**Kick-off: enclosed desktop CO2 laser cutter**

Sign makers, gift shops and school workshops want to cut and engrave wood, acrylic, leather and fabric on an ordinary bench. Floor machines don't fit their rooms or budgets. We will build an enclosed desktop CO2 laser cutter for them, 15,000 a year.

What it must do:
- Work over at least 500 x 250 mm. Engrave at 500 mm/s across that full width, repeating within 0.1 mm.
- Cut 12 mm acrylic and 10 mm basswood in one pass.
- Take work 40 mm tall on its normal support, 65 mm with the support cleared, and up to 8 kg.
- Run eight hours a day in a room at 15 to 30 °C.

What it must fit:
- At most 1,150 wide, 750 deep and 300 mm high when shut, over everything that sticks out.
- At most 50 kg dry, so that two people can lift it.
- A 110 to 120 V outlet, drawing no more than 800 W.
- The customer's 75 mm exhaust hose.

Safety and service:
- Class 1 to IEC 60825-1 when shut. The beam must stop if any access is opened or cooling is lost.
- Opening it to load takes one hand and at most 25 N. It stays open, and stands an 80 N push on its handle in that position.
- The laser source wears out. A technician must be able to change it without disturbing the motion system.

Cost: at most $1,500 for parts and assembly.

We have press, brake, welding, coating and machining shops, and assembly lines. Our regular suppliers cover injection, blow and rotational moulding, thermoforming, casting, forging, extrusion, spinning, wire and tube work, rubber, foam, glass, woodwork, circuit boards, and catalogue motion, optical and electrical parts.

---

**1. What the numbers ask for**

I design for 600 mm/s and 6.4 m/s². The head then needs 0.6² / (2 x 6.4) = 28 mm to reach speed at each end. A 500 mm engraving needs 556 mm of travel, so X gets a work area of 600 and 606 between bumpers. Y gets 305.

I allow 0.9 kg for the head and 3.7 kg for gantry and head together. Accelerating them takes about 6 N in X and 24 N in Y.

**2. The source: a glass tube, because of the cost aim**

A sealed metal radio-frequency source needs no water, but costs several times as much as a glass one and would take too much of $1,500. I take a 55 W water-cooled glass tube, 50 x 850 mm. It draws 18 kV x 22 mA = 396 W, so about 341 W goes into the water.

**3. Where an 850 mm tube can lie**

- Front to back, it is longer than the 750 mm depth limit.
- Under the bed, its diameter alone raises the 272 mm height to 322, over the limit of 300.
- Across the rear it fits, with its cooling, in a bay behind the chamber's steel wall.

Electronics stand in a third bay on the right, behind a partition. Below the anode end the partition's steel stops 35 mm under the glass, and a polycarbonate sheet carries the splash barrier on.

**4. Move the light, not the work**

A moving table would accelerate loose sheets at 6.4 m/s². They would slide unless friction reached 0.65. So the work lies still, and three mirrors at one height lead the beam along the gantry and down through the lens.

Only the lens slide moves for focus, by 75 mm. A lifting bed would have to raise 8 kg evenly.

**5. Keeping a 736 mm gantry square**

Driving one end would let the gantry rack. Two belts run from one cross shaft, and their pulleys clamp at any angle, which sets the gantry square.

At the 125 N peak the far belt takes about 62 N. A plain 8 mm shaft would twist enough to let that belt lag 0.12 mm. A 16 mm body with 8 mm ends cuts this to about 0.01 mm.

- Y: a NEMA 23 motor at half its 1.2 N m, on a 9.55 mm pitch radius, gives over 62 N against 24 needed.
- X: a NEMA 17 motor at half of 0.42 N m gives 22 N against 6.
- Focus: a NEMA 11 motor with a Tr5 x 2 screw.

Steppers and belts also serve the cost aim. The beams are aluminium extrusions. Their rail seats are milled, each with a 1 mm ledge that the rail lies against.

**6. A bed that comes apart**

Twenty-three aluminium slats stand in notched combs over a pull-out tray. The head's lowest edge is at 97 mm, the slat tops at 48 and the tray floor at 19. That leaves 49 mm over the slats and 78 over the tray.

With 8 kg on one slat over a 329 mm span, stress is 78.5 x 329 / 4 / 78 mm³ = 83 MPa. 6063-T6 has a proof stress of at least 170 MPa, so it carries this.

**7. A steel box inside a moulded skin**

A moulded structure alone would put plastic between a fire and the room. A 1.5 mm steel pan, side frames and walls carry everything and, with the tray, the lid and the console's deck, enclose the cutting chamber. PC-ABS V0 panels 3 mm thick give the outside its shape. The long ones are screwed through 6 mm slots or oversize holes, because they shrink and grow more than steel.

**8. A lid that is a window**

One toughened smoked pane, 3.2 mm thick, covers the lid. Glass absorbs the 10.6 µm beam and doesn't burn, as acrylic would. It weighs 2.7 kg, so two 350 N gas springs help to lift the lid.

The springs are also the open stop. An 80 N push at 526 mm from the hinge, against their 33.5 mm lever, puts about 630 N on each. A 20 mm square tube takes the hinge loads to the side frames.

**9. Heat, smoke and interlocks**

Pump, radiator and tank close the water loop, and two 120 mm fans cool the radiator. The exhaust fan is bolted to the hose port and comes out with it for cleaning.

Two lid switches, the flow sensor and a reed switch over the tray's rear edge must all agree before the laser can fire. The lid switches also break the firing line separately. If a radiator fan stops, the water still flows and the loop stays closed. The radiator's thermistor reaches the main board but isn't in the loop, so how it stops the beam, and at what temperature, has to be settled before release. The tube cover, exhaust port and console are only screwed on, so each needs a switch in the same loop. Where each switch stands, what on its cover works it, and how its lead reaches the main board have to be worked out. The beam can still be re-centred with the tube cover on: a key reaches the tube's jacks and locking screws from under the pan.

**10. How the main families are made at 15,000 a year**

- *Sheet steel:* pierced, blanked and bent, with most threads in drawn collars. Tools pay at this volume. Bends and holes must keep apart, or the holes are drilled afterwards.
- *Panels, covers, duct and port:* injection moulded, with draft, thin ribs and cored bosses. Holes across the pull are drilled.
- *Handle strip:* die-cast A380, slotted for shrinkage.
- *Beams, slats, runners and belt clamps:* extruded 6063 in constant sections, then sawn and, but for the slats, drilled.
- *Optical mounts:* turned or milled 6061, black anodised where the beam passes.
- *Tank:* blown HDPE with generous corners.
- *Tapes, pads and films:* die-cut.
- *Bought:* tube, optics, rails, motors, belts, bearings, gas springs, pumps, radiator, fans, power supplies, switches, cameras, glass and fasteners.

**11. Order of assembly**

1. Pan, feet, runners, combs, left frame, left and front panels.
2. Lower wall with duct; Y drive as a unit; partition with motor and main board.
3. Right frame, high-voltage supply, right panel, console front and rear panel.
4. Cooler, pumps, tank, first mirror, tube saddles, slats.
5. Gantry with its head, built aside. The right beam is screwed down with the gantry pushed over it.
6. Upper wall with hinges, hoses, exhaust port and wiring, while the rear bay is open above.
7. Lid, hooked in open, then the gas springs' screws.
8. Tube, water, tube cover, console and tray. The tube goes in late because it is fragile, and a replacement goes in the same way.
9. Align the beam, test earth and interlocks.

**12. Check against the brief**

| Target | Verdict |
|---|---|
| 500 x 250 mm area | Met: 600 x 305 |
| 500 mm/s over 500 mm | Travel suffices: 544 mm at 600 mm/s. Motor torque at speed to be tested |
| Repeat within 0.1 mm | To be tested |
| 12 mm acrylic, 10 mm basswood | To be tested |
| Work 40 / 65 mm tall | Met: 49 / 78 mm |
| 8 kg of work | Slats carry it; sag of pan and tray to be tested |
| Eight hours a day at 15 to 30 °C | Not met at 30 °C, where the water reaches 38 to 40 °C; cooler rooms to be tested |
| 1,150 x 750 x 300 mm | Met: 1,002 x 661 x 272 over stop button, handle, hose spigot and start button |
| 50 kg dry | Estimated 48 kg; to be weighed |
| 800 W | Met with the radiator: 6.4 A x 110 V = 704 W; with a chiller to be worked out |
| 75 mm hose | Met: 74.8 mm spigot with a bead |
| Class 1 and interlocks | Not met yet: lid, tray and water flow are interlocked, water temperature and screwed covers aren't; class 1 to be tested |
| Lid force 25 N, stays open | Estimated 17 N; to be tested |
| 80 N on the open lid | To be tested |
| Source change | Met: the cover comes off, the coolant is drained, and straps, hoses and leads come off; the beam is then re-centred |
| $1,500 | Not costed; parts and assembly must be priced before release |

Trade-offs I accept:
- Engravings wider than 544 mm slow down at their ends.
- A radiator can't cool below room temperature. I estimate the water at 8 to 10 K above it, which is hard on the tube in a 30 °C room. This can't stand: a chiller must replace the radiator, and whether one for 341 W fits the bay, the cost, and the 50 - 48 = 2 kg and 800 - 704 = 96 W left has to be worked out. If none does, will the buyer accept a room limit below 30 °C?
- At the bottom of its stroke the nozzle is 15 mm below the slat tops, so the controller must end focus travel at 75 - 15 - 5 = 55 mm, 5 mm above them. It may allow the full 75 only when the user has confirmed that the slats are out. This limit isn't in the model yet and has to be programmed.
- Work thinner than 9 mm can't be focused on the bare tray.
- I estimate that the lid rises by itself from 22 degrees.
- Grille and spigot cut the exhaust fan's 249 m³/h to an estimated 106. Whether that clears the smoke with the customer's hose on is still to be tested.

The model that follows still has the radiator, and no switches on its screwed covers. The switches, the laser's stop for overheated water and the pricing hold up its release, and so does the cooling until a chiller fits or the buyer accepts a lower room limit.

design.py (build123d, millimetres) builds the pieces and their assembly, and ends with product, the parts list, where each made piece names the folder of its shop programs. Its other words: bodies: what moves as one, the first standing still; joins: how the copies of a body hold; joints: a tree, each at 0 in the pose drawn; stops: copies that meet at the end of a range; loops: pins that close a linkage; couples: gears, screws, belts and cables; order: each copy with the way it comes from, and how far; show: about six seconds of the product at work; carries: the load of its use; yearly: how many are made in a year; spec: the ratings, loads, sizes and flows of such a product; drives: what moves each axis; tools: tool points with their payload; harnesses: wires and cables with their ends, holds and runs, cut to length; fills: oil, gas, sand, potting or vacuum in a vessel, not drawn. Part 1 of 8:

FILE: design.py
"""Enclosed 55 W desktop CO2 laser cutter: 600 x 305 work area, 75 focus stroke, water-cooled glass tube."""
import math
from dataclasses import dataclass

from build123d import *


# ---------------------------------------------------------------- skin
HALF, DEPTH, TOP, BOTTOM = 500, 600, 268, 28  # half length, depth without the handle, top, underside
CORNER, EDGE, WALL, SEAM = 22, 2, 3, 0.5  # long corners' radius, panels' edge radius, moulded wall, gap at a side panel
DRAFT = math.tan(math.radians(0.6))
RIB, RIB_H, ROOT_R = 1.7, 7, 0.8  # moulded ribs: thickness at the wall, height, radius at the root
RIGHT_RIBS_Y, RIGHT_RIBS_Z, REAR_RIBS_X, COVER_RIBS_Y, COVER_RIB_PITCH = [108, 245, 365, 480], [70, 155], [-350, -30, 80, 300, 475], [535, 565], 110  # besides those through the bosses
LID_X1, CONSOLE_X0 = 323, 324.5  # the two sides of the upright seam
SEAM_LAP, SEAM_LIP_T, SEAM_LIP_GAP = 4.5, 2, 1  # a lip of the console front laps behind the lid, so that no light leaves by the seam
LID_MID = -88
PANE, PANE_Y0, PANE_Y1, COVER_Y0 = 4, 37.5, 455, 457
LID_TAPE_T, PANE_BEVEL = 0.8, 2  # the lid's glass lies on a tape; its lower rear edge is ground off, to swing past the tube cover
SIDE_RIM = TOP - WALL - SEAM - PANE_Y0 * DRAFT
COVER_Z0 = 222  # lower edge of the tube cover at the rear
TONGUES_X, TONGUE_Y, TONGUE_L, TONGUE_SLOT = (-450, -250, -110, 110, 250, 450), 472, 20, (26, 3.6)  # they locate the tube cover in its rail
MASK_T, FILM_T = 0.2, 0.25  # black film behind the smoked console pane, amber film under the lid's window
WINDOW_W, WINDOW_Y0, WINDOW_Y1, WINDOW_LEDGE, WINDOW_LIP = 508, 82, 410, 8, 6.5
TRIM_Z0, TRIM_Z1, TRIM_TIP, TRIM_WALL, TRIM_Y1 = 141, 154.5, 7, 3, 25.5  # bright strip: height at its ends and at its tip
BULGE, BULGE_SPAN, FLARE, FLARE_Z = 39, 800, 12, 205  # the strip swells to a handle, and the lid's front sweeps out to it
SWELL_X = [LID_MID + BULGE_SPAN * k / 16 for k in range(-8, 9)]
VENT_Y0, VENT_Y1, VENT_Z0, VENT_ROWS, VENT_COLUMNS = 265, 442.5, 54.5, 19, 15
VENT_PITCH, VENT_SLOT = 4.8, 2.6
REAR_VENT_X0, REAR_VENT_X1, REAR_VENT_Z0, REAR_VENT_ROWS, REAR_VENT_COLUMNS, REAR_VENT_PITCH, REAR_VENT_SLOT = -140, 190, 58, 25, 15, 5.6, 3.6  # as open as the radiator's fans
REAR_OPENING = (REAR_VENT_X0 - 3, REAR_VENT_X1 + 3, REAR_VENT_Z0 - 4, REAR_VENT_Z0 + (REAR_VENT_ROWS - 1) * REAR_VENT_PITCH + 4)  # behind it in the chassis
INTAKE_SLOT, INTAKE_PITCH = 8, 11.2  # the radiator's air comes up through the floor, and spilt water runs out
INTAKES = [(-142, 30, 467, 501), (-313, 11, 515, 579), (357, 3, 510, 579)]  # x of the first slot, their number, and y of their ends
PANEL_SLOT, COVER_HOLE = 6, 4.2  # the long mouldings shrink and grow along their screws
ESTOP_Y, ESTOP_Z, WELL_D, WELL_X, STOP_STROKE = 515, 95, 70, 479, 5  # the stop button's well and its floor
BUTTON_X, BUTTON_Y, BUTTON_D, BUTTON_RISE, RING_D, BUTTON_STROKE = 460, 86, 35, 4, 46, 0.3
BUTTON_PLAY = 0.5  # the button rides on its switch with this play under the ring, so that no tolerance holds the switch down
RING_HOLE = RING_D + 0.4
DISPLAY_X, DISPLAY_Y, DISPLAY_L, DISPLAY_W = 383, 88, 78, 30
FEET = [(x, y) for x in (-401, 332) for y in (38, DEPTH - 38)]
FOOT_D0, FOOT_D1 = 26, 30
INLET_X, INLET_Z = 434, 85
SOCKETS_X, SOCKET_Z, USB_X, USB_Z = (225, 265), 95, 355, 70  # accessory sockets and data port
RIGHT_LUGS_Y, RIGHT_LUG_X, RIGHT_LUG_W, RIGHT_LUG_T = (70, 300, 530), 468, 16, 2.5  # the right panel is screwed on from below, to come off for service

# ---------------------------------------------------------------- chassis
T, LID_T, BRACKET_T, PLATE_T = 1.5, 1.2, 2, 3  # steel sheet
COLLARS = {LID_T: 1.1, T: 1.3, BRACKET_T: 1, PLATE_T: 1}  # how far a tapped hole is drawn out of each sheet: four turns of thread at least
STAND = 13  # from a panel's show face to the chassis
FRAME_X, FRAME_Y0, FRAME_Y1, FLOOR = HALF - STAND, STAND, DEPTH - STAND, BOTTOM + T
PAN_X, FRAME_Z0, FLANGE = 476, 40, 25
SILL_Z, LEFT_TOP, DECK_Z = 149, 252, 262  # tops of the front wall, the left frame and the console deck
WALL_Y, WALL_Z0, RAIL_Y1 = 460, 143, 510  # chamber's rear wall, its lap seam, rear of the cover rail
PARTITION_X, LIP_Y0, SPLASH_Y, SPLASH_Z = 390, 128, 497, 118  # behind the chamber the partition runs on between water and mains, 35 under the glass at the tube's anode
SPLASH_T, SPLASH_TOP, SPLASH_LAP = 1, 147, 18  # an insulating sheet carries it on up to the tube
GUARD_Y, GUARD_Z, GUARD_FOOT, DECK_GAP = (51, 121), 245, 231, 0.5  # the panel board passes the partition in a steel trough
COAT = 0.15  # a hole that locates is cut this much wider, for the powder coat
FRAME_LIP, DECK_TAB_W, DECK_TAB_Z, DECK_HOOKS_Y, DECK_HOOK = 20, 14, 249, (150, 410), 3  # the console deck hooks under the right frame's lip; its tabs are screwed to the partition
LINING_X, LINING_Y0, LINING_Z0, LINING_T = -437, 120, 166, 1
BED_X, BED_W, BED_Y0, BED_Y1 = -40, 656, 47, 374  # opening over the tray, 8 beyond the nozzle's travel at front and rear
SLATS, SLAT_PITCH, SLAT_L, SLAT_H, SLAT_T, SLAT_Z = 23, 29, 366, 14, 3, 34
BED_Y = (BED_Y0 + BED_Y1) / 2
COMB_Y, COMB_L, COMB_H, RUNNER_X, RUNNER_L, RUNNER_T = 175, 680, 14, 352, 300, 3  # slat combs and tray runners from the bed's middle
TRAY_W, TRAY_Y0, TRAY_Y1, TRAY_Z, TRAY_T, TRAY_LIP_Z = 660, 45, 392, 18, 1, 25
TRAY_GRIP_Y, TRAY_TAIL_Y, TRAY_SCREW_X, TRAY_SCREW_Z = 26, 412, 308, 22  # the finger lip, the rear tab and the screw in the lip's ear
CLINCH_BLOCK, CLINCH_SHANK = (10, 5, 10.5), (8, 4)  # the right-angle clinch nut under the pan that takes this screw
REED_X, REED_Y, REED_L, REED_W, REED_FLANGE, REED_WINDOW = 235, 403, 28, 6.5, 3, (26, 6)  # the reed switch that finds the tray's magnet through the floor
TRAY_MAGNET_X = REED_X + 6  # under one blade, so that its flux runs along the reed and through the contact
FAN_X, FAN_Z, FAN, FAN_PITCH = -261, 95, 120, 105
EXHAUST, EXHAUST_PITCH, EXHAUST_DEEP, EXHAUST_FLANGE = 92, 82.5, 38, 4  # the exhaust fan is bolted to the port, and comes out with it for cleaning
GRILLE_TOP, GRILLE_PITCH, GRILLE_ROWS, GRILLE_SLOT = 135, (42, 9.2), 10, (35, 4.5)
PORT_D, PORT_WELL, PORT_PLATE, PORT_SPIGOT, PORT_DEEP, GUARD_PITCH = 75, 104, (144, 116), 28, 48, 8  # hose spigot, rooted in a well of the rear wall
PORT_STOP, PORT_SEAT, PORT_TIP, PORT_BEAD = 3, 16, 22, 1  # behind the rear face: the hose's stop, the end of the clip's seat, the tip; height of the bead
PORT_WALL, DUCT_ROOM, DUCT_SEAL_BORE, DUCT_SEAL_D, DUCT_SEAL_T, DUCT_GAP = 2.5, (122, 98), 86, 96, 3, 2.1  # a foam ring, squeezed between duct and fan
CAMERA_X, CAMERA_W, CAMERA_Y0, CAMERA_Z0, CAMERA_H, CAMERA_FLOOR = -70, 97, 398, 223.5, 18, 1
CAMERA_REACH, CAMERA_HOLE, CAMERA_PANE, CAMERA_PANE_T = 44, 16, (30, 22), 2  # the window stands proud of the underside

# ---------------------------------------------------------------- beam path and axes
BEAM_X, BEAM_Z, TUBE_Y = -413, 178, 535  # the beam runs from the tube along -x, -y and +x, then down
NOZZLE_X, NOZZLE_Y, TIP_Z = -314, 279, 108  # as parked
X_WORK, Y_WORK, Z_RANGE, OVERTRAVEL = (-41, 559), (-221, 84), (-75, 0), 3  # the bumpers stand beyond the work area, and the home sensors at its edge
X_RANGE, Y_RANGE = [(low - OVERTRAVEL, high + OVERTRAVEL) for low, high in (X_WORK, Y_WORK)]
FOCUS = 5  # under the nozzle's tip
TUBE_D, TUBE_X0, TUBE_L, SADDLES_X, SADDLE_W, SADDLE_LEG, LINER = 50, -382, 850, (-170, 300), 24, 45, 5
SADDLE_FOOT, SADDLE_GAP, SADDLE_SET = 34, 4, 2  # each foot stands on a jack screw and is drawn down through two slots, which sets the tube this far up, down and sideways
JACK_PLATE = (26, 24)  # under the pan at each foot
END_MIRROR = (12, 3, 4)  # the resonator's mirrors: diameter, thickness, depth in the tube's ends
MIRROR_D, MIRROR_T, HOLDER_D, ADJUST_R, MOUNT_FOOT, MOUNT_BACK = 20, 3, 34, 14, 20, 11.5
LENS_D, LENS_Z, BARREL_D, BARREL_Z0, BARREL_Z1, AIR_Z = 20, 152, 26, 124, 161, 131
LENS_T, LENS_R, SEAL_ROOM = 2, 71, 1.2  # the lens's rim and convex face; the ring squeezes a 1.5 O-ring onto it
LENS_RING_Z = LENS_Z + LENS_T + SEAL_ROOM
RING_THREAD, RING_H = 22, 3.5  # M22 x 1 rings hold lens and mirrors
NOZZLE_THREAD, NOZZLE_Z1 = 12, BARREL_Z0 + 4.5  # M12 x 1


@dataclass(frozen=True)
class Guide:
    """A miniature profile rail and its carriage."""
    w: float
    h: float
    pitch: float
    sink: float
    top: float
    gap: float
    block_w: float
    block_l: float
    along: float
    across: float


MINI_12 = Guide(12, 8, 25, 4.5, 13, 3, 27, 45.4, 20, 20)  # mini rail 12, long block
MINI_9 = Guide(9, 6.5, 20, 3.5, 10, 2, 20, 29, 10, 15)  # mini rail 9, standard block
NEMA_11, NEMA_17, NEMA_23 = 23, 31, 47.14  # the motors' hole squares
X_RAIL_L, Y_RAIL_L, Z_RAIL_L, BUMPER_L, BUMPER_W, BUMPER_H = 651, 356, 103, 8, 18, 6
Y_SPAN, Y_BEAM_W, Y_BEAM_H, Y_BEAM_WEB, Y_BEAM_Y0, Y_BEAM_Y1 = 385, 30, 59, 5, 48, 458  # from the bed's middle
Y_BEAM_TOP = FLOOR + Y_BEAM_H
SHAFT_D, SHAFT_BODY, SHAFT_Y, SHAFT_Z, Y_BELT_IN, Y_CENTRES = 8, 16, 440, 70, 33, 378  # 62 N on each pulley tilts the shaft by 8 minutes in its bearings
LEDGE_H, LEDGE_W, DOWEL_D, DOWEL_L, DOWELS_Y = 1, 3, 4, 8, (100, 390)  # the rails lie against milled ledges; two dowels place the left beam, and the gantry places the right one
BEARING_SEAT, BEARING_FLANGE, IDLER_SLOT = 16 - 0.015, 1.1, (14, 6)  # N7 seat of flanged bearing F688; the idlers slide to tension the belts
GANTRY_Y, GANTRY_W, GANTRY_H, GANTRY_WALL, GANTRY_FACE, GANTRY_HALF, SHELF_Z, SHELF_W, SHELF_T = 327, 26, 46, 5, 5.5, 368, 119, 30, 3
Y_PLATE_Z = Y_BEAM_TOP + MINI_12.top
GANTRY_Z0 = Y_PLATE_Z + PLATE_T
GANTRY_Z1, GANTRY_FRONT = GANTRY_Z0 + GANTRY_H, GANTRY_Y - GANTRY_W / 2
X_RAIL_Z, X_BELT_Z, X_MOTOR_X, X_MOTOR_Z, X_CENTRES = 131, 159, 365, 178, 750
BELT_PITCH, BELT_W, BELT_BACK, BELT_LAND, BELT_TOOTH, TEETH = 3, 9, 0.82, 0.38, 1.1, 20  # HTD 3M
PITCH_R = TEETH * BELT_PITCH / (2 * math.pi)
PULLEY_D, PULLEY_FACE, PULLEY_RIM, PULLEY_HUB, PULLEY_END = 23, 10.3, 1.2, 14, 13.85  # the hub ends PULLEY_END from the belt's middle
CLAMP_HUB, CLAMP_HUB_Z = 20, 10.6  # the Y pulleys clamp on the round shaft at any angle, which sets the gantry square
CLAMP_W, CLAMP_L, CLAMP_PITCH, X_CLAMP_RISE = 28, 24, 18, 8  # belt clamps
BELT_GRIP, BELT_ROOM = BELT_BACK + BELT_LAND + 0.1, BELT_W / 2 + 0.5  # the toothed clamp seats on the block's heels with the belt's teeth squeezed
X_CLAMP_T, Y_CLAMP_T = 7, 4.5
CHAIN_W, CHAIN_H, CHAIN_P, CHAIN_R, LANE = 24, 15, 20, 38, 3.7  # drag chain 10 x 15 inside; wires and hose lie LANE to either side of its middle
X_CHAIN_X, X_CHAIN_Y, X_CHAIN_RUNS = -45, 355, (287, 23)
Y_CHAIN_X, Y_CHAIN_Y, Y_CHAIN_RUNS = 374, 221, (44, 112)
Y_CHAIN_END = Y_CHAIN_Y - Y_CHAIN_RUNS[0] + Y_CHAIN_RUNS[1]  # where the moving end's link begins
CHAIN_HOLE, CHAIN_HOLES = 3.5, [(-CHAIN_P / 2, y) for y in (-4, 4)]  # at each end
CHAIN_END_T, CHAIN_STUD = 0.8, 6  # the steel bracket at a chain's moving end, and its two M3 studs
TIE_SLOT, TIE_BAR, Y_TIE, X_TIE = (6, 3), 10, Y_CHAIN_END + CHAIN_P + 10, 37  # slots for cable ties, their pitch, and those behind the chains' moving ends

# the head, from the nozzle's axis
HEAD_X0, HEAD_X1, HEAD_HALF, HEAD_Z0, HEAD_Z1, HEAD_R, HEAD_WALL = -40, 94, 20, 150, 222, 5, 1.8
SHROUD_X0, SHROUD_X1, SHROUD_Z0 = -22, 86, 97
X_BLOCK_X, Z_RAIL_X, Z_BLOCK_Z, Z_SCREW_X, Z_MOTOR_Z, Z_NUT_Z, Z_LEAD = 14, 42, 195, 72, 187, 178, 2
CHAIN_ARM_Z, Y_ARM_Z = (bed + 2 * CHAIN_R + CHAIN_H + 1 for bed in (SHELF_Z, FLOOR))
LENS_BLOCK_Z0, LENS_BLOCK_Z1, LENS_ARM, Z_HOME_X = 138, 160, 17, 66
AIR_X, AIR_TURN, AIR_BARB = 24.5, -34, 12  # the barrel's air elbow: reach, bearing, height of its barb
PIPE_D, PIPE_WALL, PIPE_R, PIPE_TAB_T, FERRULE_D, FERRULE_L = 4, 0.5, 6, 1, 5, 2  # air pipe on the head, and the ferrule that holds the hose on it
PIPE_X, PIPE_Y, PIPE_LEAN, PIPE_SLANT, PIPE_Z0, PIPE_Z1 = 88.5, -14, 16, 30, 100, 116
PIPE_X0, PIPE_Y0, PIPE_RISE, PIPE_STUB = 63, 29, 30, 30  # behind the head it rises toward the chain's end
PIPE_Z = Z_MOTOR_Z - BRACKET_T - PIPE_TAB_T - PIPE_D / 2
PIPE_LEG = PIPE_X - PIPE_SLANT * math.sin(math.radians(PIPE_LEAN))
SLIDER_Y = HEAD_HALF - MINI_9.top
Z_NUT_AT, Z_NUT_SEAT = (Z_SCREW_X, 0, Z_NUT_Z), 8.3
EYE_X, EYE_Z = -29.5, 159  # close-range camera and range finder

# ---------------------------------------------------------------- lid hinges, from the hinge's axis in the strut's plane
HINGE_Y, HINGE_Z, HINGE_X, LID_OPEN = 476, 257.5, 277, 70
ARM_X, ARM_HUB, ARM_EYE, NECK_R0, NECK_R1, NECK_T, NECK_TAIL, LEG_ANGLE = -12, 5.5, 7, 23, 35, 8, 75, 108
PIVOT_BORE, PIVOT_BUSH_L, PIVOT_FLANGE = 6.05, 3.7, 0.8  # two flanged bushes are pressed into each neck's eye
PIVOT_WINDOW = (-58, 28, -10, 10)  # in the cover rail over each pivot: screw, nut and their tools go in from above
STRUT_LID, STRUT_WALL = (-158, -19.5), (-30, -17.5)  # y, z of the strut's eyes
STRUT_L, STRUT_TUBE, STRUT_GUIDE, STRUT_EYE = math.dist(STRUT_LID, STRUT_WALL), 96, 14, 6
STRUT_STROKE = (Vector(STRUT_LID).rotate(Axis.Z, -LID_OPEN) - Vector(STRUT_WALL)).length - STRUT_L  # the struts' pistons stop the open lid
BUSH_D, BUSH_BORE, BUSH_COLLAR, BUSH_X = 8, 6.1, 14, (-3.1, 3.2)  # the strut's pin on the lid: a steel bush, bolted hard to the arm by its collar
CHEEK_X, LUG_X, LUG_T, BRACKET_X1, BRACKET_Z = ARM_X + 1, STRUT_EYE / 2 + 0.2, 5, 25, (-24, 3)  # cheeks of hinge and strut brackets; their flanges on the wall
BOX, BOX_WALL, BOX_R, BOX_VENT = 20, 1.5, 3, 3.5  # the tube under the cover rail that carries the hinges
RIVET_HOLE, RIVET_HEAD, RIVET_NECK, RIVET_L = 5, 0.8, 3.2, 6.9  # its M3 blind rivet nuts, as set
BOX_HALF, BOX_Y, BOX_Z = FRAME_X - T - PLATE_T, RAIL_Y1 - T - RIVET_HEAD - BOX / 2, TOP - WALL - T - BOX / 2
END_Y0, END_Y1, END_Z0, END_Z1, END_RIM = 494, 526, 208, 229, 8  # the three screws of its end plates
LID_UNDER = TOP - PANE - LID_T
ARM_END, ARM_STUDS = -420, [(6, y) for y in (-405, -280, -155, -65, -45)]
LOCK_Y, LOCK_Z, LOCK_SHELF, LOCK_STROKE, KEEPER_D = 150, 243, 233.5, 10, 9
LID_SENSOR_X, LID_SENSOR_Y, LID_SENSOR_TAB = 331, 188, 30  # the right lid sensor stands on a tab of the lock shelf, face to face with its magnet

# ---------------------------------------------------------------- services
TANK_X0, TANK_X1, TANK_Y0, TANK_Y1, TANK_Z1, TANK_WALL, TANK_R, TANK_EDGE, TANK_CORNER, TANK_HOLE = -479, -406, 469, 578, 151, 2.5, 10, 15, 29, 13
TANK_SPIGOT, TANK_SEAL_BORE, TANK_SEAL_L = 9, 8.1, 4.5  # a port's spigot squeezes its seal by 18%
NECK_X, NECK_Y, NECK_D, NECK_PITCH, NECK_Z1 = -454, 526, 24, 2, 214
HOSE_D, HOSE_BORE, HOSE_R, BARB, BARB_BORE = 12, 8, 42, 11, 6  # a bend is three diameters inside
RETURN_X, RETURN_Y, RETURN_Z, ELBOW_X, PUMP_Y, PUMP_Z, RADIATOR_PORTS, NIPPLES = -461, 497, 214, -465, 505, 52, (55, 113), (95, 755)
RADIATOR_X, RADIATOR_Y, RADIATOR_L, RADIATOR_T = -2, 549.5, 275, 27
RADIATOR_Z, COOLER_FLANGE = TRAY_Z + T, 14  # the cooler stands in a tray under the floor, 11.5 clear of the tube's glass
COOLER_WELL = (RADIATOR_X - RADIATOR_L / 2 - 2.5, RADIATOR_X + RADIATOR_L / 2 + 2.5, 506, 567)
HOOD_T, HOOD_KNEE = 0.8, 143
BUFFER_D, BUFFER_H, BUFFER_PLATE, BUFFER_STUD, BUFFER_NUT = 15, 10, 1.5, 10, 4  # the air pump's rubber mounts
COOLER_DEEP, GUARD_WIRE, HOLDER_REACH, HOSE_RUN_Z = 25, 1.6, 13.5, 175
TEE_X, TEE_HALF, TEE_TURN, DRAIN_Z, DRAIN_END = 240, 8, 60, 208, -115
HOSE_RUN_Y, DRAIN_Y = WALL_Y + T + HOLDER_REACH, FRAME_Y1 - T - HOLDER_REACH
HV_L, HV_W, HV_H = 207, 91, 144
BOARD_T, STANDOFF, LAMP_L = 1.6, 8, 280
MAIN_BOARD, PANEL_BOARD, HEAD_BOARD, HEAD_TAB_Z, BOARD_SPACER = (220, 72), (150, 60), (56, 30), 205, 3
KEY_HOLE, KEY_HOLE_AT = 6, (19.7, 7)  # a key reaches the head mirror's upper adjuster through the head board
HV_OUT_X, HV_OUT_Z, HV_RETURN_X, HV_RETURN_Z, HV_MAINS_X, HV_CONTROL_X = 7.5, 130.5, -22, 82, 17.5, -19.5  # on the HV supply
SUPPLY_POLES, POLE_PITCH, POLE_X, POLE_Z = ("V+", "V+ spare", "V-", "V- spare", "PE", "N", "L"), 9.5, 73, 16  # the 24 V supply's barrier strip
INLET_TABS, INLET_BACK = {"L": (7, 10), "N": (-7, 10), "PE": (0, -14)}, -26
STOP_POLES, STOP_TERMINAL = (5, 19), -40  # the stop button's four screw terminals
MOUNT_W, MOUNT_H, TIE_PLATE_H, TIE_PLATE_REACH, RING_TERMINAL, LOCK_WASHER = 19, 4.3, 4, 12, 1, 0.5
TOOTHED = {3: (3.2, 6, 0.4), 4: (4.3, 8, LOCK_WASHER)}  # serrated washers DIN 6798 A: bore, outside, thickness


@dataclass(frozen=True)
class Header:
    """A JST header on a board: its series, the nets from pin 1 on, and its place."""
    series: str
    nets: str
    x: float
    y: float
    turn: float = 0
    under: bool = False


HEAD_NETS = "ZA1 ZA2 ZB1 ZB2 +5V GND Z_HOME HEAD_SDA HEAD_SCL GND EYE_DM EYE_DP"
PANEL_NETS = "+5V GND PANEL_SDA PANEL_SCL START RING"
MAIN_HEADERS = {
    "J1": Header("VH", "+24V_IN GND", -103, -8, 270), "J2": Header("PH", "FIRE PROTECT GND POWER", -90, -31), "J3": Header("PH", PANEL_NETS.replace("+5V", "+5V_PANEL"), -70, 31),
    "J4": Header("XH", "+24V LOCK", -104, 8, 90), "J5": Header("PH", "+5V_PANEL GND LID_R", -104, 20, 90),
    "J6": Header("XH", "+24V EXHAUST +24V COOL +24V COOL +24V PUMP +24V AIR", 78, 31), "J7": Header("XH", "+24V LAMP", 54, 31),
    "J8": Header("PH", "TEMP GND TRAY GND", 105, 19, 90), "J9": Header("PH", "+5V_REAR GND LID_L", 96, 19, 90), "J10": Header("PH", "+5V_REAR CAM_DM CAM_DP GND GND", 105, 5, 90),
    "J11": Header("PH", "VBUS HOST_DM HOST_DP GND GND", 95, 4, 90), "J12": Header("XH", "RA1 RA2 RB1 RB2 +24V_AUX GND AUX_TX AUX_RX", 75, -3),
    "J13": Header("PHD", HEAD_NETS.replace("+5V", "+5V_HEAD"), 94, -15, 90), "J14": Header("PH", "+5V_HEAD GND X_HOME", 63, -15, 90), "J15": Header("XH", "XA2 XA1 XB1 XB2", 50, -31),
    "J16": Header("XH", "YA2 YA1 YB1 YB2", 77, -31), "J17": Header("PH", "+5V_REAR GND Y_HOME", 93, -31), "J18": Header("XH", "+24V LAMP", 105, -19, 90),
    "J19": Header("XH", "+24V STOP", 76, 8), "J20": Header("PH", "+5V_REAR GND FLOW", 96, 29.5, 90)}
PANEL_HEADERS = {"J1": Header("PH", PANEL_NETS, 27, 24, 0, True)}
HEAD_HEADERS = {"J1": Header("GH", HEAD_NETS, -5, 11.5, 180), "J2": Header("GH", "ZA1 ZA2 ZB1 ZB2", 24.5, 0, 90), "J3": Header("GH", "+5V GND Z_HOME", 10, 11.5, 180),
                "J4": Header("SH", "+5V EYE_DM EYE_DP GND", -8, 2, 90, True), "J5": Header("SH", "+5V GND HEAD_SDA HEAD_SCL GND", -8, -9, 90, True)}

X, Y, Z = Vector(1, 0, 0), Vector(0, 1, 0), Vector(0, 0, 1)
CUT, KEEP = Mode.SUBTRACT, Mode.INTERSECT
UP, DOWN = (Align.CENTER, Align.CENTER, Align.MIN), (Align.CENTER, Align.CENTER, Align.MAX)


def at(origin, z=Z, x=None):
    """A place with its z axis along z, and its x axis along x."""
    return Plane(origin=origin, x_dir=x, z_dir=z).location


# ---------------------------------------------------------------- where the units stand
MACHINE = Location()
HEAD = Pos(NOZZLE_X, NOZZLE_Y, 0)
SIDES = (-1, 1)
Y_BEAMS = [Pos(BED_X + s * Y_SPAN, 0, 0) for s in SIDES]
Y_TRAVEL_MID = GANTRY_Y + sum(Y_RANGE) / 2
Y_RAILS = [b * at((0, Y_TRAVEL_MID, Y_BEAM_TOP), Z, Y) for b in Y_BEAMS]
Y_BLOCKS = [b * at((0, GANTRY_Y, Y_BEAM_TOP), Z, Y) for b in Y_BEAMS]
Y_BELTS_X = [BED_X + s * (Y_SPAN - Y_BELT_IN) for s in SIDES]
Y_PULLEYS = [at((x, SHAFT_Y, SHAFT_Z), s * X, -Y) for s, x in zip(SIDES, Y_BELTS_X)]
Y_IDLERS = [at((x, SHAFT_Y - Y_CENTRES, SHAFT_Z), -s * X, -Y) for s, x in zip(SIDES, Y_BELTS_X)]
Y_MOTOR = at((PARTITION_X + T, SHAFT_Y, SHAFT_Z), -X, Y)
COUPLING = at((PARTITION_X - 33, SHAFT_Y, SHAFT_Z), X, -Y)
Y_BELT_TOP = SHAFT_Z + PITCH_R + BELT_BACK
Y_CLAMPS = [Pos(x, GANTRY_Y, Y_BELT_TOP) for x in Y_BELTS_X]
X_RAIL = at((NOZZLE_X + X_BLOCK_X + sum(X_RANGE) / 2, GANTRY_FRONT, X_RAIL_Z), -Y, X)
X_BLOCK = at((NOZZLE_X + X_BLOCK_X, GANTRY_FRONT, X_RAIL_Z), -Y, X)
X_MOTOR = at((X_MOTOR_X, GANTRY_Y, X_MOTOR_Z), -Z, X)
X_PULLEY = at((X_MOTOR_X, GANTRY_Y, X_BELT_Z), Z, -X)
X_IDLER = Pos(X_MOTOR_X - X_CENTRES, GANTRY_Y, X_BELT_Z)
X_BELT_FRONT = GANTRY_Y - PITCH_R - BELT_BACK
X_SPACER, Y_SPACER = X_BELT_FRONT - NOZZLE_Y - HEAD_HALF - BRACKET_T, Y_PLATE_Z - Y_BELT_TOP
X_CLAMP = at((NOZZLE_X + X_BLOCK_X, X_BELT_FRONT, X_BELT_Z + X_CLAMP_RISE), -Y, X)
X_CHAIN = at((X_CHAIN_X, X_CHAIN_Y, SHELF_Z), Z, -X)
Y_CHAIN = at((Y_CHAIN_X, Y_CHAIN_Y, FLOOR), Z, -Y)
CHAIN_ENDS = [chain * Pos(runs[0] - runs[1], 0, 2 * CHAIN_R + CHAIN_H + 1) for chain, runs in ((X_CHAIN, X_CHAIN_RUNS), (Y_CHAIN, Y_CHAIN_RUNS))]
Z_RAIL = HEAD * at((Z_RAIL_X, HEAD_HALF, Z_BLOCK_Z + sum(Z_RANGE) / 2), -Y, Z)
Z_BLOCK = HEAD * at((Z_RAIL_X, HEAD_HALF, Z_BLOCK_Z), -Y, Z)
Z_MOTOR = HEAD * at((Z_SCREW_X, 0, Z_MOTOR_Z), -Z, X)
Z_NUT = HEAD * Pos(Z_NUT_AT)
MIRRORS = [at((BEAM_X, TUBE_Y, BEAM_Z), X - Y, X + Y), at((BEAM_X, NOZZLE_Y, BEAM_Z), X + Y, Y - X), HEAD * at((0, 0, BEAM_Z), -X - Z, X - Z)]
MIRROR_BODIES = ("frame", "gantry", "head")
POST = Pos((MIRRORS[1] * Pos(0, -MOUNT_FOOT, -23.5)).position) * Rot(0, 0, -45)
HINGES = [Pos(LID_MID + s * HINGE_X, HINGE_Y, HINGE_Z) for s in SIDES]
STRUTS = [h * at((0, *STRUT_LID), (0, STRUT_WALL[0] - STRUT_LID[0], STRUT_WALL[1] - STRUT_LID[1]), X) for h in HINGES]
SADDLES = [Pos(x, TUBE_Y, BEAM_Z) for x in SADDLES_X]
JACK_PLATES = [Pos(x, TUBE_Y + SADDLE_FOOT * s, BOTTOM) for x in SADDLES_X for s in SIDES]
TUBE = at((TUBE_X0, TUBE_Y, BEAM_Z), X, Y)
ANODE = TUBE * at((0, 0, TUBE_L), -Z, X)
BARREL = HEAD * Rot(0, 0, AIR_TURN)
COMBS = [Pos(BED_X, BED_Y + s * COMB_Y, FLOOR) * Rot(0, 0, 90 - 90 * s) for s in SIDES]
RUNNERS = [Pos(BED_X + s * RUNNER_X, BED_Y, BOTTOM) * Rot(0, 0, 90 - 90 * s) for s in SIDES]
TRAY_NUT, TRAY_SWITCH = Pos(TRAY_SCREW_X, TRAY_GRIP_Y + CLINCH_BLOCK[1] / 2, BOTTOM), Pos(REED_X, REED_Y, FLOOR)
DUCT = at((FAN_X, WALL_Y + 2 * T, FAN_Z), Y, X)
PORT = at((FAN_X, DEPTH, FAN_Z), Y, X)
EXHAUST_FAN = PORT * Pos(0, 0, -PORT_DEEP - EXHAUST_DEEP)
DUCT_L = EXHAUST_FAN.position.Y - DUCT_GAP - DUCT.position.Y
RADIATOR = Pos(RADIATOR_X, RADIATOR_Y, RADIATOR_Z)
RADIATOR_FANS = [RADIATOR * at((s * (FAN + 1) / 2, -RADIATOR_T / 2 - COOLER_DEEP, FAN / 2 + 1), Y, -s * Z) for s in SIDES]
WATER_PUMP, AIR_PUMP = Pos(-355, PUMP_Y, FLOOR), Pos(243, 522, FLOOR + BUFFER_H)
FLOW_SWITCH = at((-415, RETURN_Y, RETURN_Z), Y, X)
TANK_PORTS = [at((TANK_X1, PUMP_Y, PUMP_Z), X), Pos(RETURN_X, RETURN_Y, TANK_Z1)]
RADIATOR_END = RADIATOR_X + RADIATOR_L / 2
TEE, DRAIN_PLUG, ELBOW = Pos(TEE_X, RADIATOR_Y, RADIATOR_PORTS[1]) * Rot(TEE_TURN, 0, 0), at((DRAIN_END, DRAIN_Y, DRAIN_Z), -X, Y), Pos(ELBOW_X, RETURN_Y, RETURN_Z)
TEE_BRANCH = [tuple((TEE * Pos(0, reach, 0)).position) for reach in (TEE_HALF, (DRAIN_Y - RADIATOR_Y) / math.cos(math.radians(TEE_TURN)))]
HOSES = {  # the loop: tank, pump, radiator, tee, in low at the tube's anode end, out high, flow switch, elbow, tank; the pump empties it through the drain hose
    "Suction hose": [(TANK_X1 + 2, PUMP_Y, PUMP_Z), (-372, PUMP_Y, PUMP_Z)],
    "Pump hose": [(-364, PUMP_Y, PUMP_Z + 21), (-364, PUMP_Y, 125), (-335, HOSE_RUN_Y, HOSE_RUN_Z), (190, HOSE_RUN_Y, HOSE_RUN_Z),
                  (190, RADIATOR_Y, RADIATOR_PORTS[0]), (RADIATOR_END, RADIATOR_Y, RADIATOR_PORTS[0])],
    "Feed hose": [(RADIATOR_END, RADIATOR_Y, RADIATOR_PORTS[1]), (TEE_X - TEE_HALF, RADIATOR_Y, RADIATOR_PORTS[1])],
    "Inlet hose": [(TEE_X + TEE_HALF, RADIATOR_Y, RADIATOR_PORTS[1]), (270, RADIATOR_Y, RADIATOR_PORTS[1]), (TUBE_X0 + NIPPLES[1], TUBE_Y, 80), (TUBE_X0 + NIPPLES[1], TUBE_Y, BEAM_Z - 29)],
    "Outlet hose": [(TUBE_X0 + NIPPLES[0] - 14, TUBE_Y, RETURN_Z), (-330, TUBE_Y, RETURN_Z), (-368.5, RETURN_Y, RETURN_Z), (-397, RETURN_Y, RETURN_Z)],
    "Return hose": [(-433, RETURN_Y, RETURN_Z), (ELBOW_X + TEE_HALF, RETURN_Y, RETURN_Z)],
    "Tank hose": [(ELBOW_X, RETURN_Y, RETURN_Z - TEE_HALF), (ELBOW_X, RETURN_Y, 190), (RETURN_X, RETURN_Y, 169), (RETURN_X, RETURN_Y, TANK_Z1 + 2)],
    "Drain hose": [*TEE_BRANCH, (TEE_X, DRAIN_Y, DRAIN_Z), (DRAIN_END, DRAIN_Y, DRAIN_Z)]}
HOSE_HOLDERS = [at((x, WALL_Y + T, HOSE_RUN_Z), Y, X) for x in range(-255, 140, 130)]
DRAIN_HOLDERS = [at((x, FRAME_Y1 - T, DRAIN_Z), -Y, X) for x in range(-75, 190, 130)]
HV_SUPPLY = Pos(PARTITION_X + T + 0.5 + HV_W / 2, 290, FLOOR)
SUPPLY = at((PARTITION_X + T, 100, 122), X, Z)
MAIN = at((PARTITION_X + STANDOFF, 320, 218), X, Y)
PANEL = Pos(407, BUTTON_Y, DECK_Z - STANDOFF - BOARD_T)
JUNCTION = HEAD * Pos(-6, 0, HEAD_TAB_Z + BOARD_SPACER)
BUTTON = Pos(BUTTON_X, BUTTON_Y, DECK_Z)
ESTOP = at((WELL_X + 0.5, ESTOP_Y, ESTOP_Z), X, Y)
INLET = at((INLET_X, FRAME_Y1, INLET_Z), Y, Z)
SOCKETS = [at((x, DEPTH, SOCKET_Z), Y, X) for x in SOCKETS_X]
USB = at((USB_X, FRAME_Y1 - T, USB_Z), Y, X)
LOCK = Pos(CONSOLE_X0 + 2.5, LOCK_Y, LOCK_SHELF)
CAMERA = at((CAMERA_X, WALL_Y, CAMERA_Z0 + CAMERA_H / 2), -Y, X)
EYES = [HEAD * at((EYE_X, HEAD_HALF - 18 * k, EYE_Z), -Y, X) for k in (0, 1)]
SENSORS = [  # Hall switches: X, Y and Z at home, and the lid shut on either side
    ("gantry", at((NOZZLE_X + X_WORK[1], GANTRY_FRONT, 111), -Y, X)),
    ("frame", at((PARTITION_X, GANTRY_Y + Y_WORK[1], Y_ARM_Z + 12.5), -X, Y)),
    ("head", HEAD * at((Z_HOME_X, HEAD_HALF, 166), -Y, X)),
    ("frame", at((-FRAME_X + 11, 90, LEFT_TOP), Z, Y)),
    ("frame", at((LID_SENSOR_X, LID_SENSOR_Y, LOCK_Z), -X, Y))]
MAGNETS = [HEAD * at((0, HEAD_HALF + BRACKET_T, 111), Y), Pos(Y_CHAIN_X + 7, GANTRY_Y, Y_ARM_Z + PLATE_T), HEAD * at((Z_HOME_X, SLIDER_Y, 166), Y),
           at((-FRAME_X + 11, 90, TOP - PANE), -Z), at((LID_X1 - 2, LID_SENSOR_Y, LOCK_Z), -X), Pos(TRAY_MAGNET_X, REED_Y, TRAY_LIP_Z - 1)]
LAMPS = [at((-FRAME_X + T, 270, 150), X, Y), at((PARTITION_X, 300, 165), -X, Y)]
SILL_PADS = [Pos(LID_MID + s * 300, 20.5, SILL_Z) for s in SIDES]

# what carries the wiring
HV_OUT = HV_SUPPLY * at((HV_OUT_X, HV_L / 2 + 8, HV_OUT_Z), Y, X)
ANODE_LEAD = at((-29, 0, TUBE_X0 + TUBE_L - HV_OUT.position.X), -X, Z)
AIR_OUT = at((54, 0, 30), X, Y)
AERIAL = at((HALF - WALL, 300, 214), -X, Y)
RADIO_AT, RADIO_SOCKET = (-15, 26), (6, 7.1, 3.7)  # the radio module on the main board, and its aerial's socket
EARTH_STUDS = [Pos(440, 546, BOTTOM), Pos(452, 482, BOTTOM), at((35, WALL_Y + T, 250), -Y, X), at((158, 416, TOP - PANE), -Z, -X), Pos(460, 425, BOTTOM), at((468, WALL_Y + T, 195), -Y, X)]
EARTHED = ("Chassis pan-1", "Chassis pan-1", "Upper wall-1", "Lid frame-1", "Chassis pan-1", "Upper wall-1")
EARTH_SEATS = [stud * Pos(0, 0, LID_T if sheet == "Lid frame-1" else T) for stud, sheet in zip(EARTH_STUDS, EARTHED)]
CHAIN_WAY, HV_WAY = at((Y_CHAIN_X - 2, WALL_Y + 2 * T, 46), Y), at((HV_OUT.position.X, WALL_Y + T, HV_OUT.position.Z), Y)
LOCK_WAY, HOME_WAY, LEFT_WAY = at((PARTITION_X + T, LOCK_Y, LOCK_Z), X), at((PARTITION_X + T, 438, 122), X), at((-466, WALL_Y + T, 228), Y)
PORTS_WAY, TRAY_WAY = at((PARTITION_X + T, 500, 80), X), at((205, WALL_Y + 2 * T, 43), Y)
LARGE_GROMMET, GROMMET, SMALL_GROMMET = (20, 15, 25), (14, 10, 18), (8, 5, 12)  # hole, bore, flange
MAINS_TIES = [at((FRAME_X - T, y, z), -X, way) for y, z, way in ((462, 70, -Y), (420, 158, Z), (365, 190, -Y), (240, 190, -Y), (175, 205, -Y))]
FLOOR_TIES = [at((Y_CHAIN_X, y, FLOOR), Z, Y) for y in (Y_CHAIN_Y + CHAIN_P + 0.2, 380)]
SHELF_TIES = [at((x, X_CHAIN_Y, SHELF_Z), Z, X) for x in (X_CHAIN_X + CHAIN_P + 0.2, 85, 195, 305)]


def on_wall(x, z):
    return "Upper wall-1", at((x, WALL_Y + T, z), Y, -X)


def on_lower_wall(x, z):
    return "Lower wall-1", at((x, WALL_Y + 2 * T, z), Y, -Z)


def on_partition(y, z, way):
    return "Partition-1", at((PARTITION_X + T, y, z), X, way)


TIE_MOUNTS = {  # the copy that each is stuck to, and its place, with x along the wires
    **{f"rear {k}": on_wall(x, z) for k, (x, z) in enumerate(((365, 222), (245, 204), (135, 204), (0, 204), (-150, 204), (-295, 204), (-438, 240)), 1)},
    **{f"left {k}": ("Left frame-1", at((T - FRAME_X, y, 238), X, -Y)) for k, y in enumerate((420, 290, 160), 1)},
    **{f"return {k}": on_wall(x, 164) for k, x in enumerate(range(330, -330, -130), 1)},
    **{f"gantry {k}": on_lower_wall(CHAIN_WAY.position.X - LANE, z) for k, z in enumerate((135, 95), 1)},
    "air drop": on_lower_wall(222, 125), "exhaust drop": on_lower_wall(-170, 125), "water drop": on_lower_wall(-348, 125), "hose": ("Chassis pan-1", at((Y_CHAIN_X + LANE, 492, FLOOR), Z, -Y)),
    "ports 1": on_partition(445, 170, -Z), "ports 2": on_partition(462, 125, Y), "ports 3": ("Tube saddle-2", at((SADDLES_X[1], TUBE_Y + SADDLE_LEG, SOCKET_Z), -Y, -X)),
    "y axis": on_partition(415, 155, -Z), "lock": on_partition(188, 232, -Y), "panel": on_partition(166, 219, -Y)}


@dataclass(frozen=True)
class Socket:
    """A JST socket on a bought unit: its mouth in the unit's frame, with z outward and x along the row."""
    series: str
    pins: int
    mouth: Location


PLUGS = {"XH": (2.5, 4.8, 5.7, 5), "PH": (2, 3.8, 4.5, 4.5), "SH": (1, 2, 2.8, 2.5)}  # pitch, width beyond the pins, thickness, depth
X_MOTOR_SOCKET, Y_MOTOR_SOCKET = Socket("XH", 4, at((0, -26.5, -35.5), -Y, X)), Socket("XH", 4, at((0, -33.5, -51.5), -Y, X))
COOLER_SOCKET, EXHAUST_SOCKET = Socket("XH", 2, at((0, -FAN / 2 - 5, 7), -Y, X)), Socket("XH", 2, at((EXHAUST / 2 + 3, 3, 28), Y, Z))
WATER_PUMP_SOCKET, AIR_PUMP_SOCKET = Socket("XH", 2, at((9, 0, PUMP_Z - FLOOR + 25), Z, X)), Socket("XH", 2, at((-20, -27, 28), -Y, X))
THERMISTOR_SOCKET, FLOW_SOCKET = Socket("PH", 2, at((RADIATOR_L / 2 - 8, -RADIATOR_T / 2 - 4.5, 105), -Y, X)), Socket("PH", 3, at((10.5, 8, -19.5), X, Y))
CAMERA_SOCKET = Socket("SH", 5, at((0, 2, CAMERA_REACH - 14.5), -Z, X))
EYE_SOCKETS = [Socket("SH", pins, at((0, 9.5, z), Y, X)) for pins, z in ((4, 6), (5, 11.5))]


# ================================================================ screwed joints
# Set screws, and the screws of axes, bumpers, motors, pumps, fans and hinges, are bought with a locking patch; they are listed by their plain sizes
SCREW_HEADS = {("ISO7380", 3): (5.7, 1.65, 2), ("ISO7380", 4): (7.6, 2.2, 2.5), ("ISO7380", 6): (10.5, 3.3, 4), ("ISO4762", 2.5): (4.5, 2.5, 2), ("ISO4762", 3): (5.5, 3, 2.5),
               ("ISO4762", 4): (7, 4, 3), ("TAPPING", 2.9): (5.5, 2.4, 2)}  # head's diameter and height, key
CLEARANCE, PITCHES = {2.5: 2.9, 2.9: 3.4, 3: 3.4, 4: 4.5}, {2.5: 0.45, 3: 0.5, 4: 0.7}
M3, M4, CAP, PT = "ISO7380 M3x", "ISO7380 M4x", "ISO4762 M", "TAPPING 2.9x9.5"
FIXINGS = []

class Fixing:
    """Like screws that go the same way: the points under their heads in a unit's frame, the length that they
    clamp before their thread takes, and each such unit's body and place. Bonded screws carry the protective earth:
    a serrated washer under each head cuts through the coat, and the thread is bare."""

    def __init__(self, screw, way, grip, seats, units=(MACHINE,), body="frame", bonded=False):
        self.bodies = [body] * len(units) if isinstance(body, str) else body
        self.d, self.length = (float(v) for v in screw.split()[1].lstrip("M").split("x"))
        washer = TOOTHED[self.d][2] if bonded else 0
        self.screw, self.way, self.grip, self.units = screw, way, grip + washer, units
        self.local = [at(Vector(p) - way * washer, -way) for p in seats]
        self.placed = [u * p for u in units for p in self.local]
        self.piece = {"ISO7380": "Button screw ", "ISO4762": "Cap screw ", "TAPPING": "Tapping screw "}[screw.split()[0]] + screw.split()[1]
        before = sum(len(f.placed) for f in FIXINGS if f.screw == screw)
        self.copies = [f"{self.piece}-{before + k + 1}" for k in range(len(self.placed))]
        before = sum(len(f.washers) for f in FIXINGS if f.d == self.d)
        self.washers = [f"Bond washer M{self.d:g}-{before + k + 1}" for k in range(len(self.placed) * bonded)]
        FIXINGS.append(self)

    def of(self, unit):
        return slice(None) if unit is None else slice(unit * len(self.local), (unit + 1) * len(self.local))

    def spots(self, frame=None, unit=None):
        """The seats in the unit's own frame, or as a piece that stands at frame sees them."""
        return self.local if frame is None else [frame.inverse() * p for p in self.placed[self.of(unit)]]


def square(a, b, z=0):
    return [(i * a / 2, j * b / 2, z) for i in SIDES for j in SIDES]


def rail_seats(guide, length):
    count = int((length - 10) // guide.pitch) + 1
    return [((k - (count - 1) / 2) * guide.pitch, 0, guide.h - guide.sink) for k in range(count)]


def bumper_seats(guide, travel):
    return [(s * (travel[1] - travel[0] + guide.block_l + BUMPER_L) / 2, 0, BUMPER_H) for s in SIDES]


# chassis but for the lap seam and the duct
FIX_FEET = Fixing(CAP + "4x14", Z, 10, [(x, y, BOTTOM - 10) for x, y in FEET])
FIX_LEFT_FRONT, FIX_RIGHT_FRONT = [Fixing(M4 + "6", Y, T, [(s * (PAN_X - 7), FRAME_Y0, z) for z in (55, 125)]) for s in SIDES]
FIX_LEFT_REAR, FIX_RIGHT_REAR = [Fixing(M4 + "6", -Y, T, [(s * (PAN_X - 7), FRAME_Y1, z) for z in (55, 130, 200)], bonded=True) for s in SIDES]
FIX_PARTITION_FOOT = Fixing(M4 + "6", Z, T, [(PARTITION_X + 13, y, BOTTOM) for y in (35, 170, 440, 565)], bonded=True)
FIX_PARTITION_FRONT = Fixing(M4 + "6", Y, T, [(PARTITION_X + 13, FRAME_Y0, z) for z in (55, 125)])
FIX_LOWER_WALL = Fixing(M4 + "6", Z, T, [(BED_X + k * 170, WALL_Y - 8, BOTTOM) for k in range(-2, 3)], bonded=True)
FIX_LAP = Fixing(M3 + "6", Y, T, [(-64 + k * 177, WALL_Y, WALL_Z0 + 6) for k in range(-1, 3)] + [(-460, WALL_Y, WALL_Z0 + 6)])
FIX_WALL_LEFT, FIX_WALL_RIGHT = [Fixing(M4 + "6", s * X, T, [(s * (FRAME_X - 2 * T), WALL_Y - 11, z) for z in (168, 222)], bonded=True) for s in SIDES]
FIX_LINING = Fixing(M3 + "5", -Z, LINING_T, [(11 - FRAME_X, y, LEFT_TOP + LINING_T) for y in (160, 290, 420)], bonded=True)
FIX_DECK = Fixing(M3 + "6", X, T, [(PARTITION_X - T, y, DECK_TAB_Z) for y in (132, 270, 438)], bonded=True)  # from the chamber: the console comes off whole, and opens the electronics bay
FIX_GUARD = Fixing(M3 + "5", X, LINING_T, [(PARTITION_X - LINING_T, BUTTON_Y + s * 18, GUARD_FOOT + 6) for s in SIDES], bonded=True)
FIX_COMBS = Fixing(M3 + "6", Z, T, [(s * k * SLAT_PITCH, 0, -T) for s in SIDES for k in (3.5, 10.5)], COMBS)
FIX_RUNNERS = Fixing(M4 + "6", Z, RUNNER_T, [(0, k * (RUNNER_L / 2 - 15), -RUNNER_T) for k in (-1, 0, 1)], RUNNERS)
FIX_TRAY_STOP = Fixing(CAP + "4x5", Z, 0, [(BED_X + SLAT_PITCH / 2, TRAY_TAIL_Y + 3.5, BOTTOM)])
FIX_TRAY = Fixing(M4 + "6", Y, TRAY_T, [(TRAY_SCREW_X, TRAY_GRIP_Y - TRAY_T, TRAY_SCREW_Z)], body="tray screw")
FIX_TRAY_SWITCH = Fixing(M3 + "6", -Z, REED_FLANGE, [(8 * s, 10, REED_FLANGE) for s in SIDES], [TRAY_SWITCH])
# skin
FIX_FRONT = Fixing(PT, -Y, T, [(LID_MID + k * 118, FRAME_Y0 + T, z) for k in (-3, -1, 1, 3) for z in (50, 125)])
FIX_CONSOLE_LOW = Fixing(PT, -Y, T, [(x, FRAME_Y0 + T, z) for x in (372, 440) for z in (50, 125)])
FIX_CONSOLE_HIGH = Fixing(PT, -Y, T, [(x, FRAME_Y0 + 2 * T, 225) for x in (PARTITION_X + 13, FRAME_X - 15)])
FIX_REAR = Fixing(PT, Y, T, [(x, FRAME_Y1 - T, z) for x in (-450, REAR_VENT_X0 - 10, REAR_VENT_X1 + 12, PARTITION_X + 13) for z in (50, 208)])
FIX_LEFT = Fixing(PT, -X, T, [(-FRAME_X + T, y, z) for y in (40, 220, 400, 565) for z in (62, 235)])
FIX_RIGHT = Fixing(PT, X, T, [(FRAME_X - T, y, 243) for y in (40, 175, 425, 570)])
FIX_RIGHT_LUGS = Fixing(M3 + "6", Z, RIGHT_LUG_T, [(RIGHT_LUG_X, y, BOTTOM - RIGHT_LUG_T) for y in RIGHT_LUGS_Y])
FIX_COVER_IN = Fixing(M3 + "6", Y, WALL - 0.1, [(x, COVER_Y0 + 0.1, 254) for x in (-420, -300, -155, 15, 140, 280)])
FIX_COVER_OUT = Fixing(M3 + "6", -Y, WALL, [(k * 220, DEPTH - 0.1, COVER_Z0 + 12) for k in range(-2, 3)])
FIX_PORT = Fixing(M3 + "14", -Z, STAND - 2, square(PORT_PLATE[0] - 18, PORT_PLATE[1] - 20, -2), [PORT])
# lid
FIX_LID_FRONT = Fixing(PT, -Y, LID_T, [(LID_MID + k * 180, FRAME_Y0 + LID_T, z) for k in range(-2, 3) for z in (FLARE_Z + 6, 238)], body="lid")
FIX_TRIM = Fixing(M3 + "6", Z, TRIM_WALL, [(LID_MID + k * 75, 21, TRIM_Z1 - TRIM_WALL) for k in (-5, -3, -2, -1, 0, 1, 2, 3, 5)], body="lid")
FIX_HINGES = Fixing(M4 + "12", Y, LUG_T + T, [(BRACKET_X1 - 7, WALL_Y - HINGE_Y - LUG_T, z) for z in (BRACKET_Z[0] + 7, BRACKET_Z[1] - 7)], HINGES)
FIX_RAIL = Fixing(M3 + "10", -Y, T + RIVET_HEAD + RIVET_NECK, [(BED_X + k * 150, RAIL_Y1, BOX_Z) for k in range(-2, 4)])
FIX_BEAM_LEFT, FIX_BEAM_RIGHT = [Fixing(M4 + "8", s * X, PLATE_T, [(s * BOX_HALF, y, z) for y, z in ((END_Y0, END_Z0), (END_Y0, END_Z1), (END_Y1, END_Z1))]) for s in SIDES]
FIX_LOCK_SHELF = Fixing(M4 + "6", X, PLATE_T, [(PARTITION_X - PLATE_T, LOCK_Y + y, 245) for y in (20, 54)])
FIX_LOCK = Fixing(M3 + "6", Z, PLATE_T, [(x, 0, -PLATE_T) for x in (10, 35)], [LOCK])
# Y axis
FIX_Y_BEAMS = Fixing(M4 + "10", Z, T, [(s * 9, y, BOTTOM) for s in SIDES for y in (75, 200, 320, 415)], Y_BEAMS)
FIX_Y_RAILS = Fixing(CAP + "3x8", -Z, MINI_12.h - MINI_12.sink, rail_seats(MINI_12, Y_RAIL_L), Y_RAILS)
FIX_Y_BUMPERS = Fixing(M3 + "10", -Z, BUMPER_H, bumper_seats(MINI_12, Y_RANGE), Y_RAILS)
FIX_Y_MOTOR = Fixing(CAP + "4x8", Z, 5, square(NEMA_23, NEMA_23, -5), [Y_MOTOR])
FIX_COUPLING = Fixing(CAP + "3x10", -Y, 4, [(8, 3.5, z) for z in (5, 25)], [COUPLING], "y shaft")
FIX_Y_PULLEYS = Fixing(CAP + "2.5x8", -Y, 3, [(7, 2.5, CLAMP_HUB_Z)], Y_PULLEYS, "y shaft")
FIX_Y_BLOCKS = Fixing(M3 + "6", -Z, PLATE_T, square(MINI_12.along, MINI_12.across, MINI_12.top + PLATE_T), Y_BLOCKS, "gantry")
FIX_Y_CLAMPS = Fixing(CAP + "4x35", Z, GANTRY_Z0 - Y_BELT_TOP + BELT_GRIP + Y_CLAMP_T, [(s * CLAMP_PITCH / 2, 0, -BELT_GRIP - Y_CLAMP_T) for s in SIDES], Y_CLAMPS, "gantry")
FIX_Y_CHAIN = Fixing(M3 + "6", -Z, 2.5, [(x, y, 2.5) for x, y in CHAIN_HOLES], [Y_CHAIN])
# gantry
FIX_GANTRY = Fixing(M4 + "10", Z, PLATE_T, [(BED_X + s * (GANTRY_HALF - 38), GANTRY_Y + y, Y_PLATE_Z) for s in SIDES for y in (-4, 5)], body="gantry")
FIX_X_RAIL = Fixing(CAP + "3x8", -Z, MINI_12.h - MINI_12.sink, rail_seats(MINI_12, X_RAIL_L), [X_RAIL], "gantry")
FIX_X_BUMPERS = Fixing(M3 + "10", -Z, BUMPER_H, bumper_seats(MINI_12, X_RANGE), [X_RAIL], "gantry")
FIX_X_BRACKET = Fixing(M3 + "10", -X, PLATE_T, [(BED_X + GANTRY_HALF + PLATE_T, GANTRY_FRONT + 2.75, z) for z in (118, 142)], body="gantry")
FIX_X_MOTOR = Fixing(M3 + "6", -Z, PLATE_T, square(NEMA_17, NEMA_17, PLATE_T), [X_MOTOR], "gantry")
FIX_X_CHAIN = Fixing(M3 + "6", -Z, 2.5, [(x, y, 2.5) for x, y in CHAIN_HOLES], [X_CHAIN], "gantry")
FIX_POST = Fixing(M3 + "10", Z, PLATE_T, [(8 * s, 0, Y_PLATE_Z - POST.position.Z) for s in SIDES], [POST], "gantry")
# head
FIX_X_BLOCK = Fixing(M3 + "5", -Z, BRACKET_T, square(MINI_12.along, MINI_12.across, MINI_12.top + BRACKET_T), [X_BLOCK], "head")
FIX_X_CLAMP = Fixing(M4 + "25", -Z, BRACKET_T + X_SPACER + BELT_GRIP, [(s * CLAMP_PITCH / 2, 0, X_SPACER + BRACKET_T) for s in SIDES], [X_CLAMP], "head")
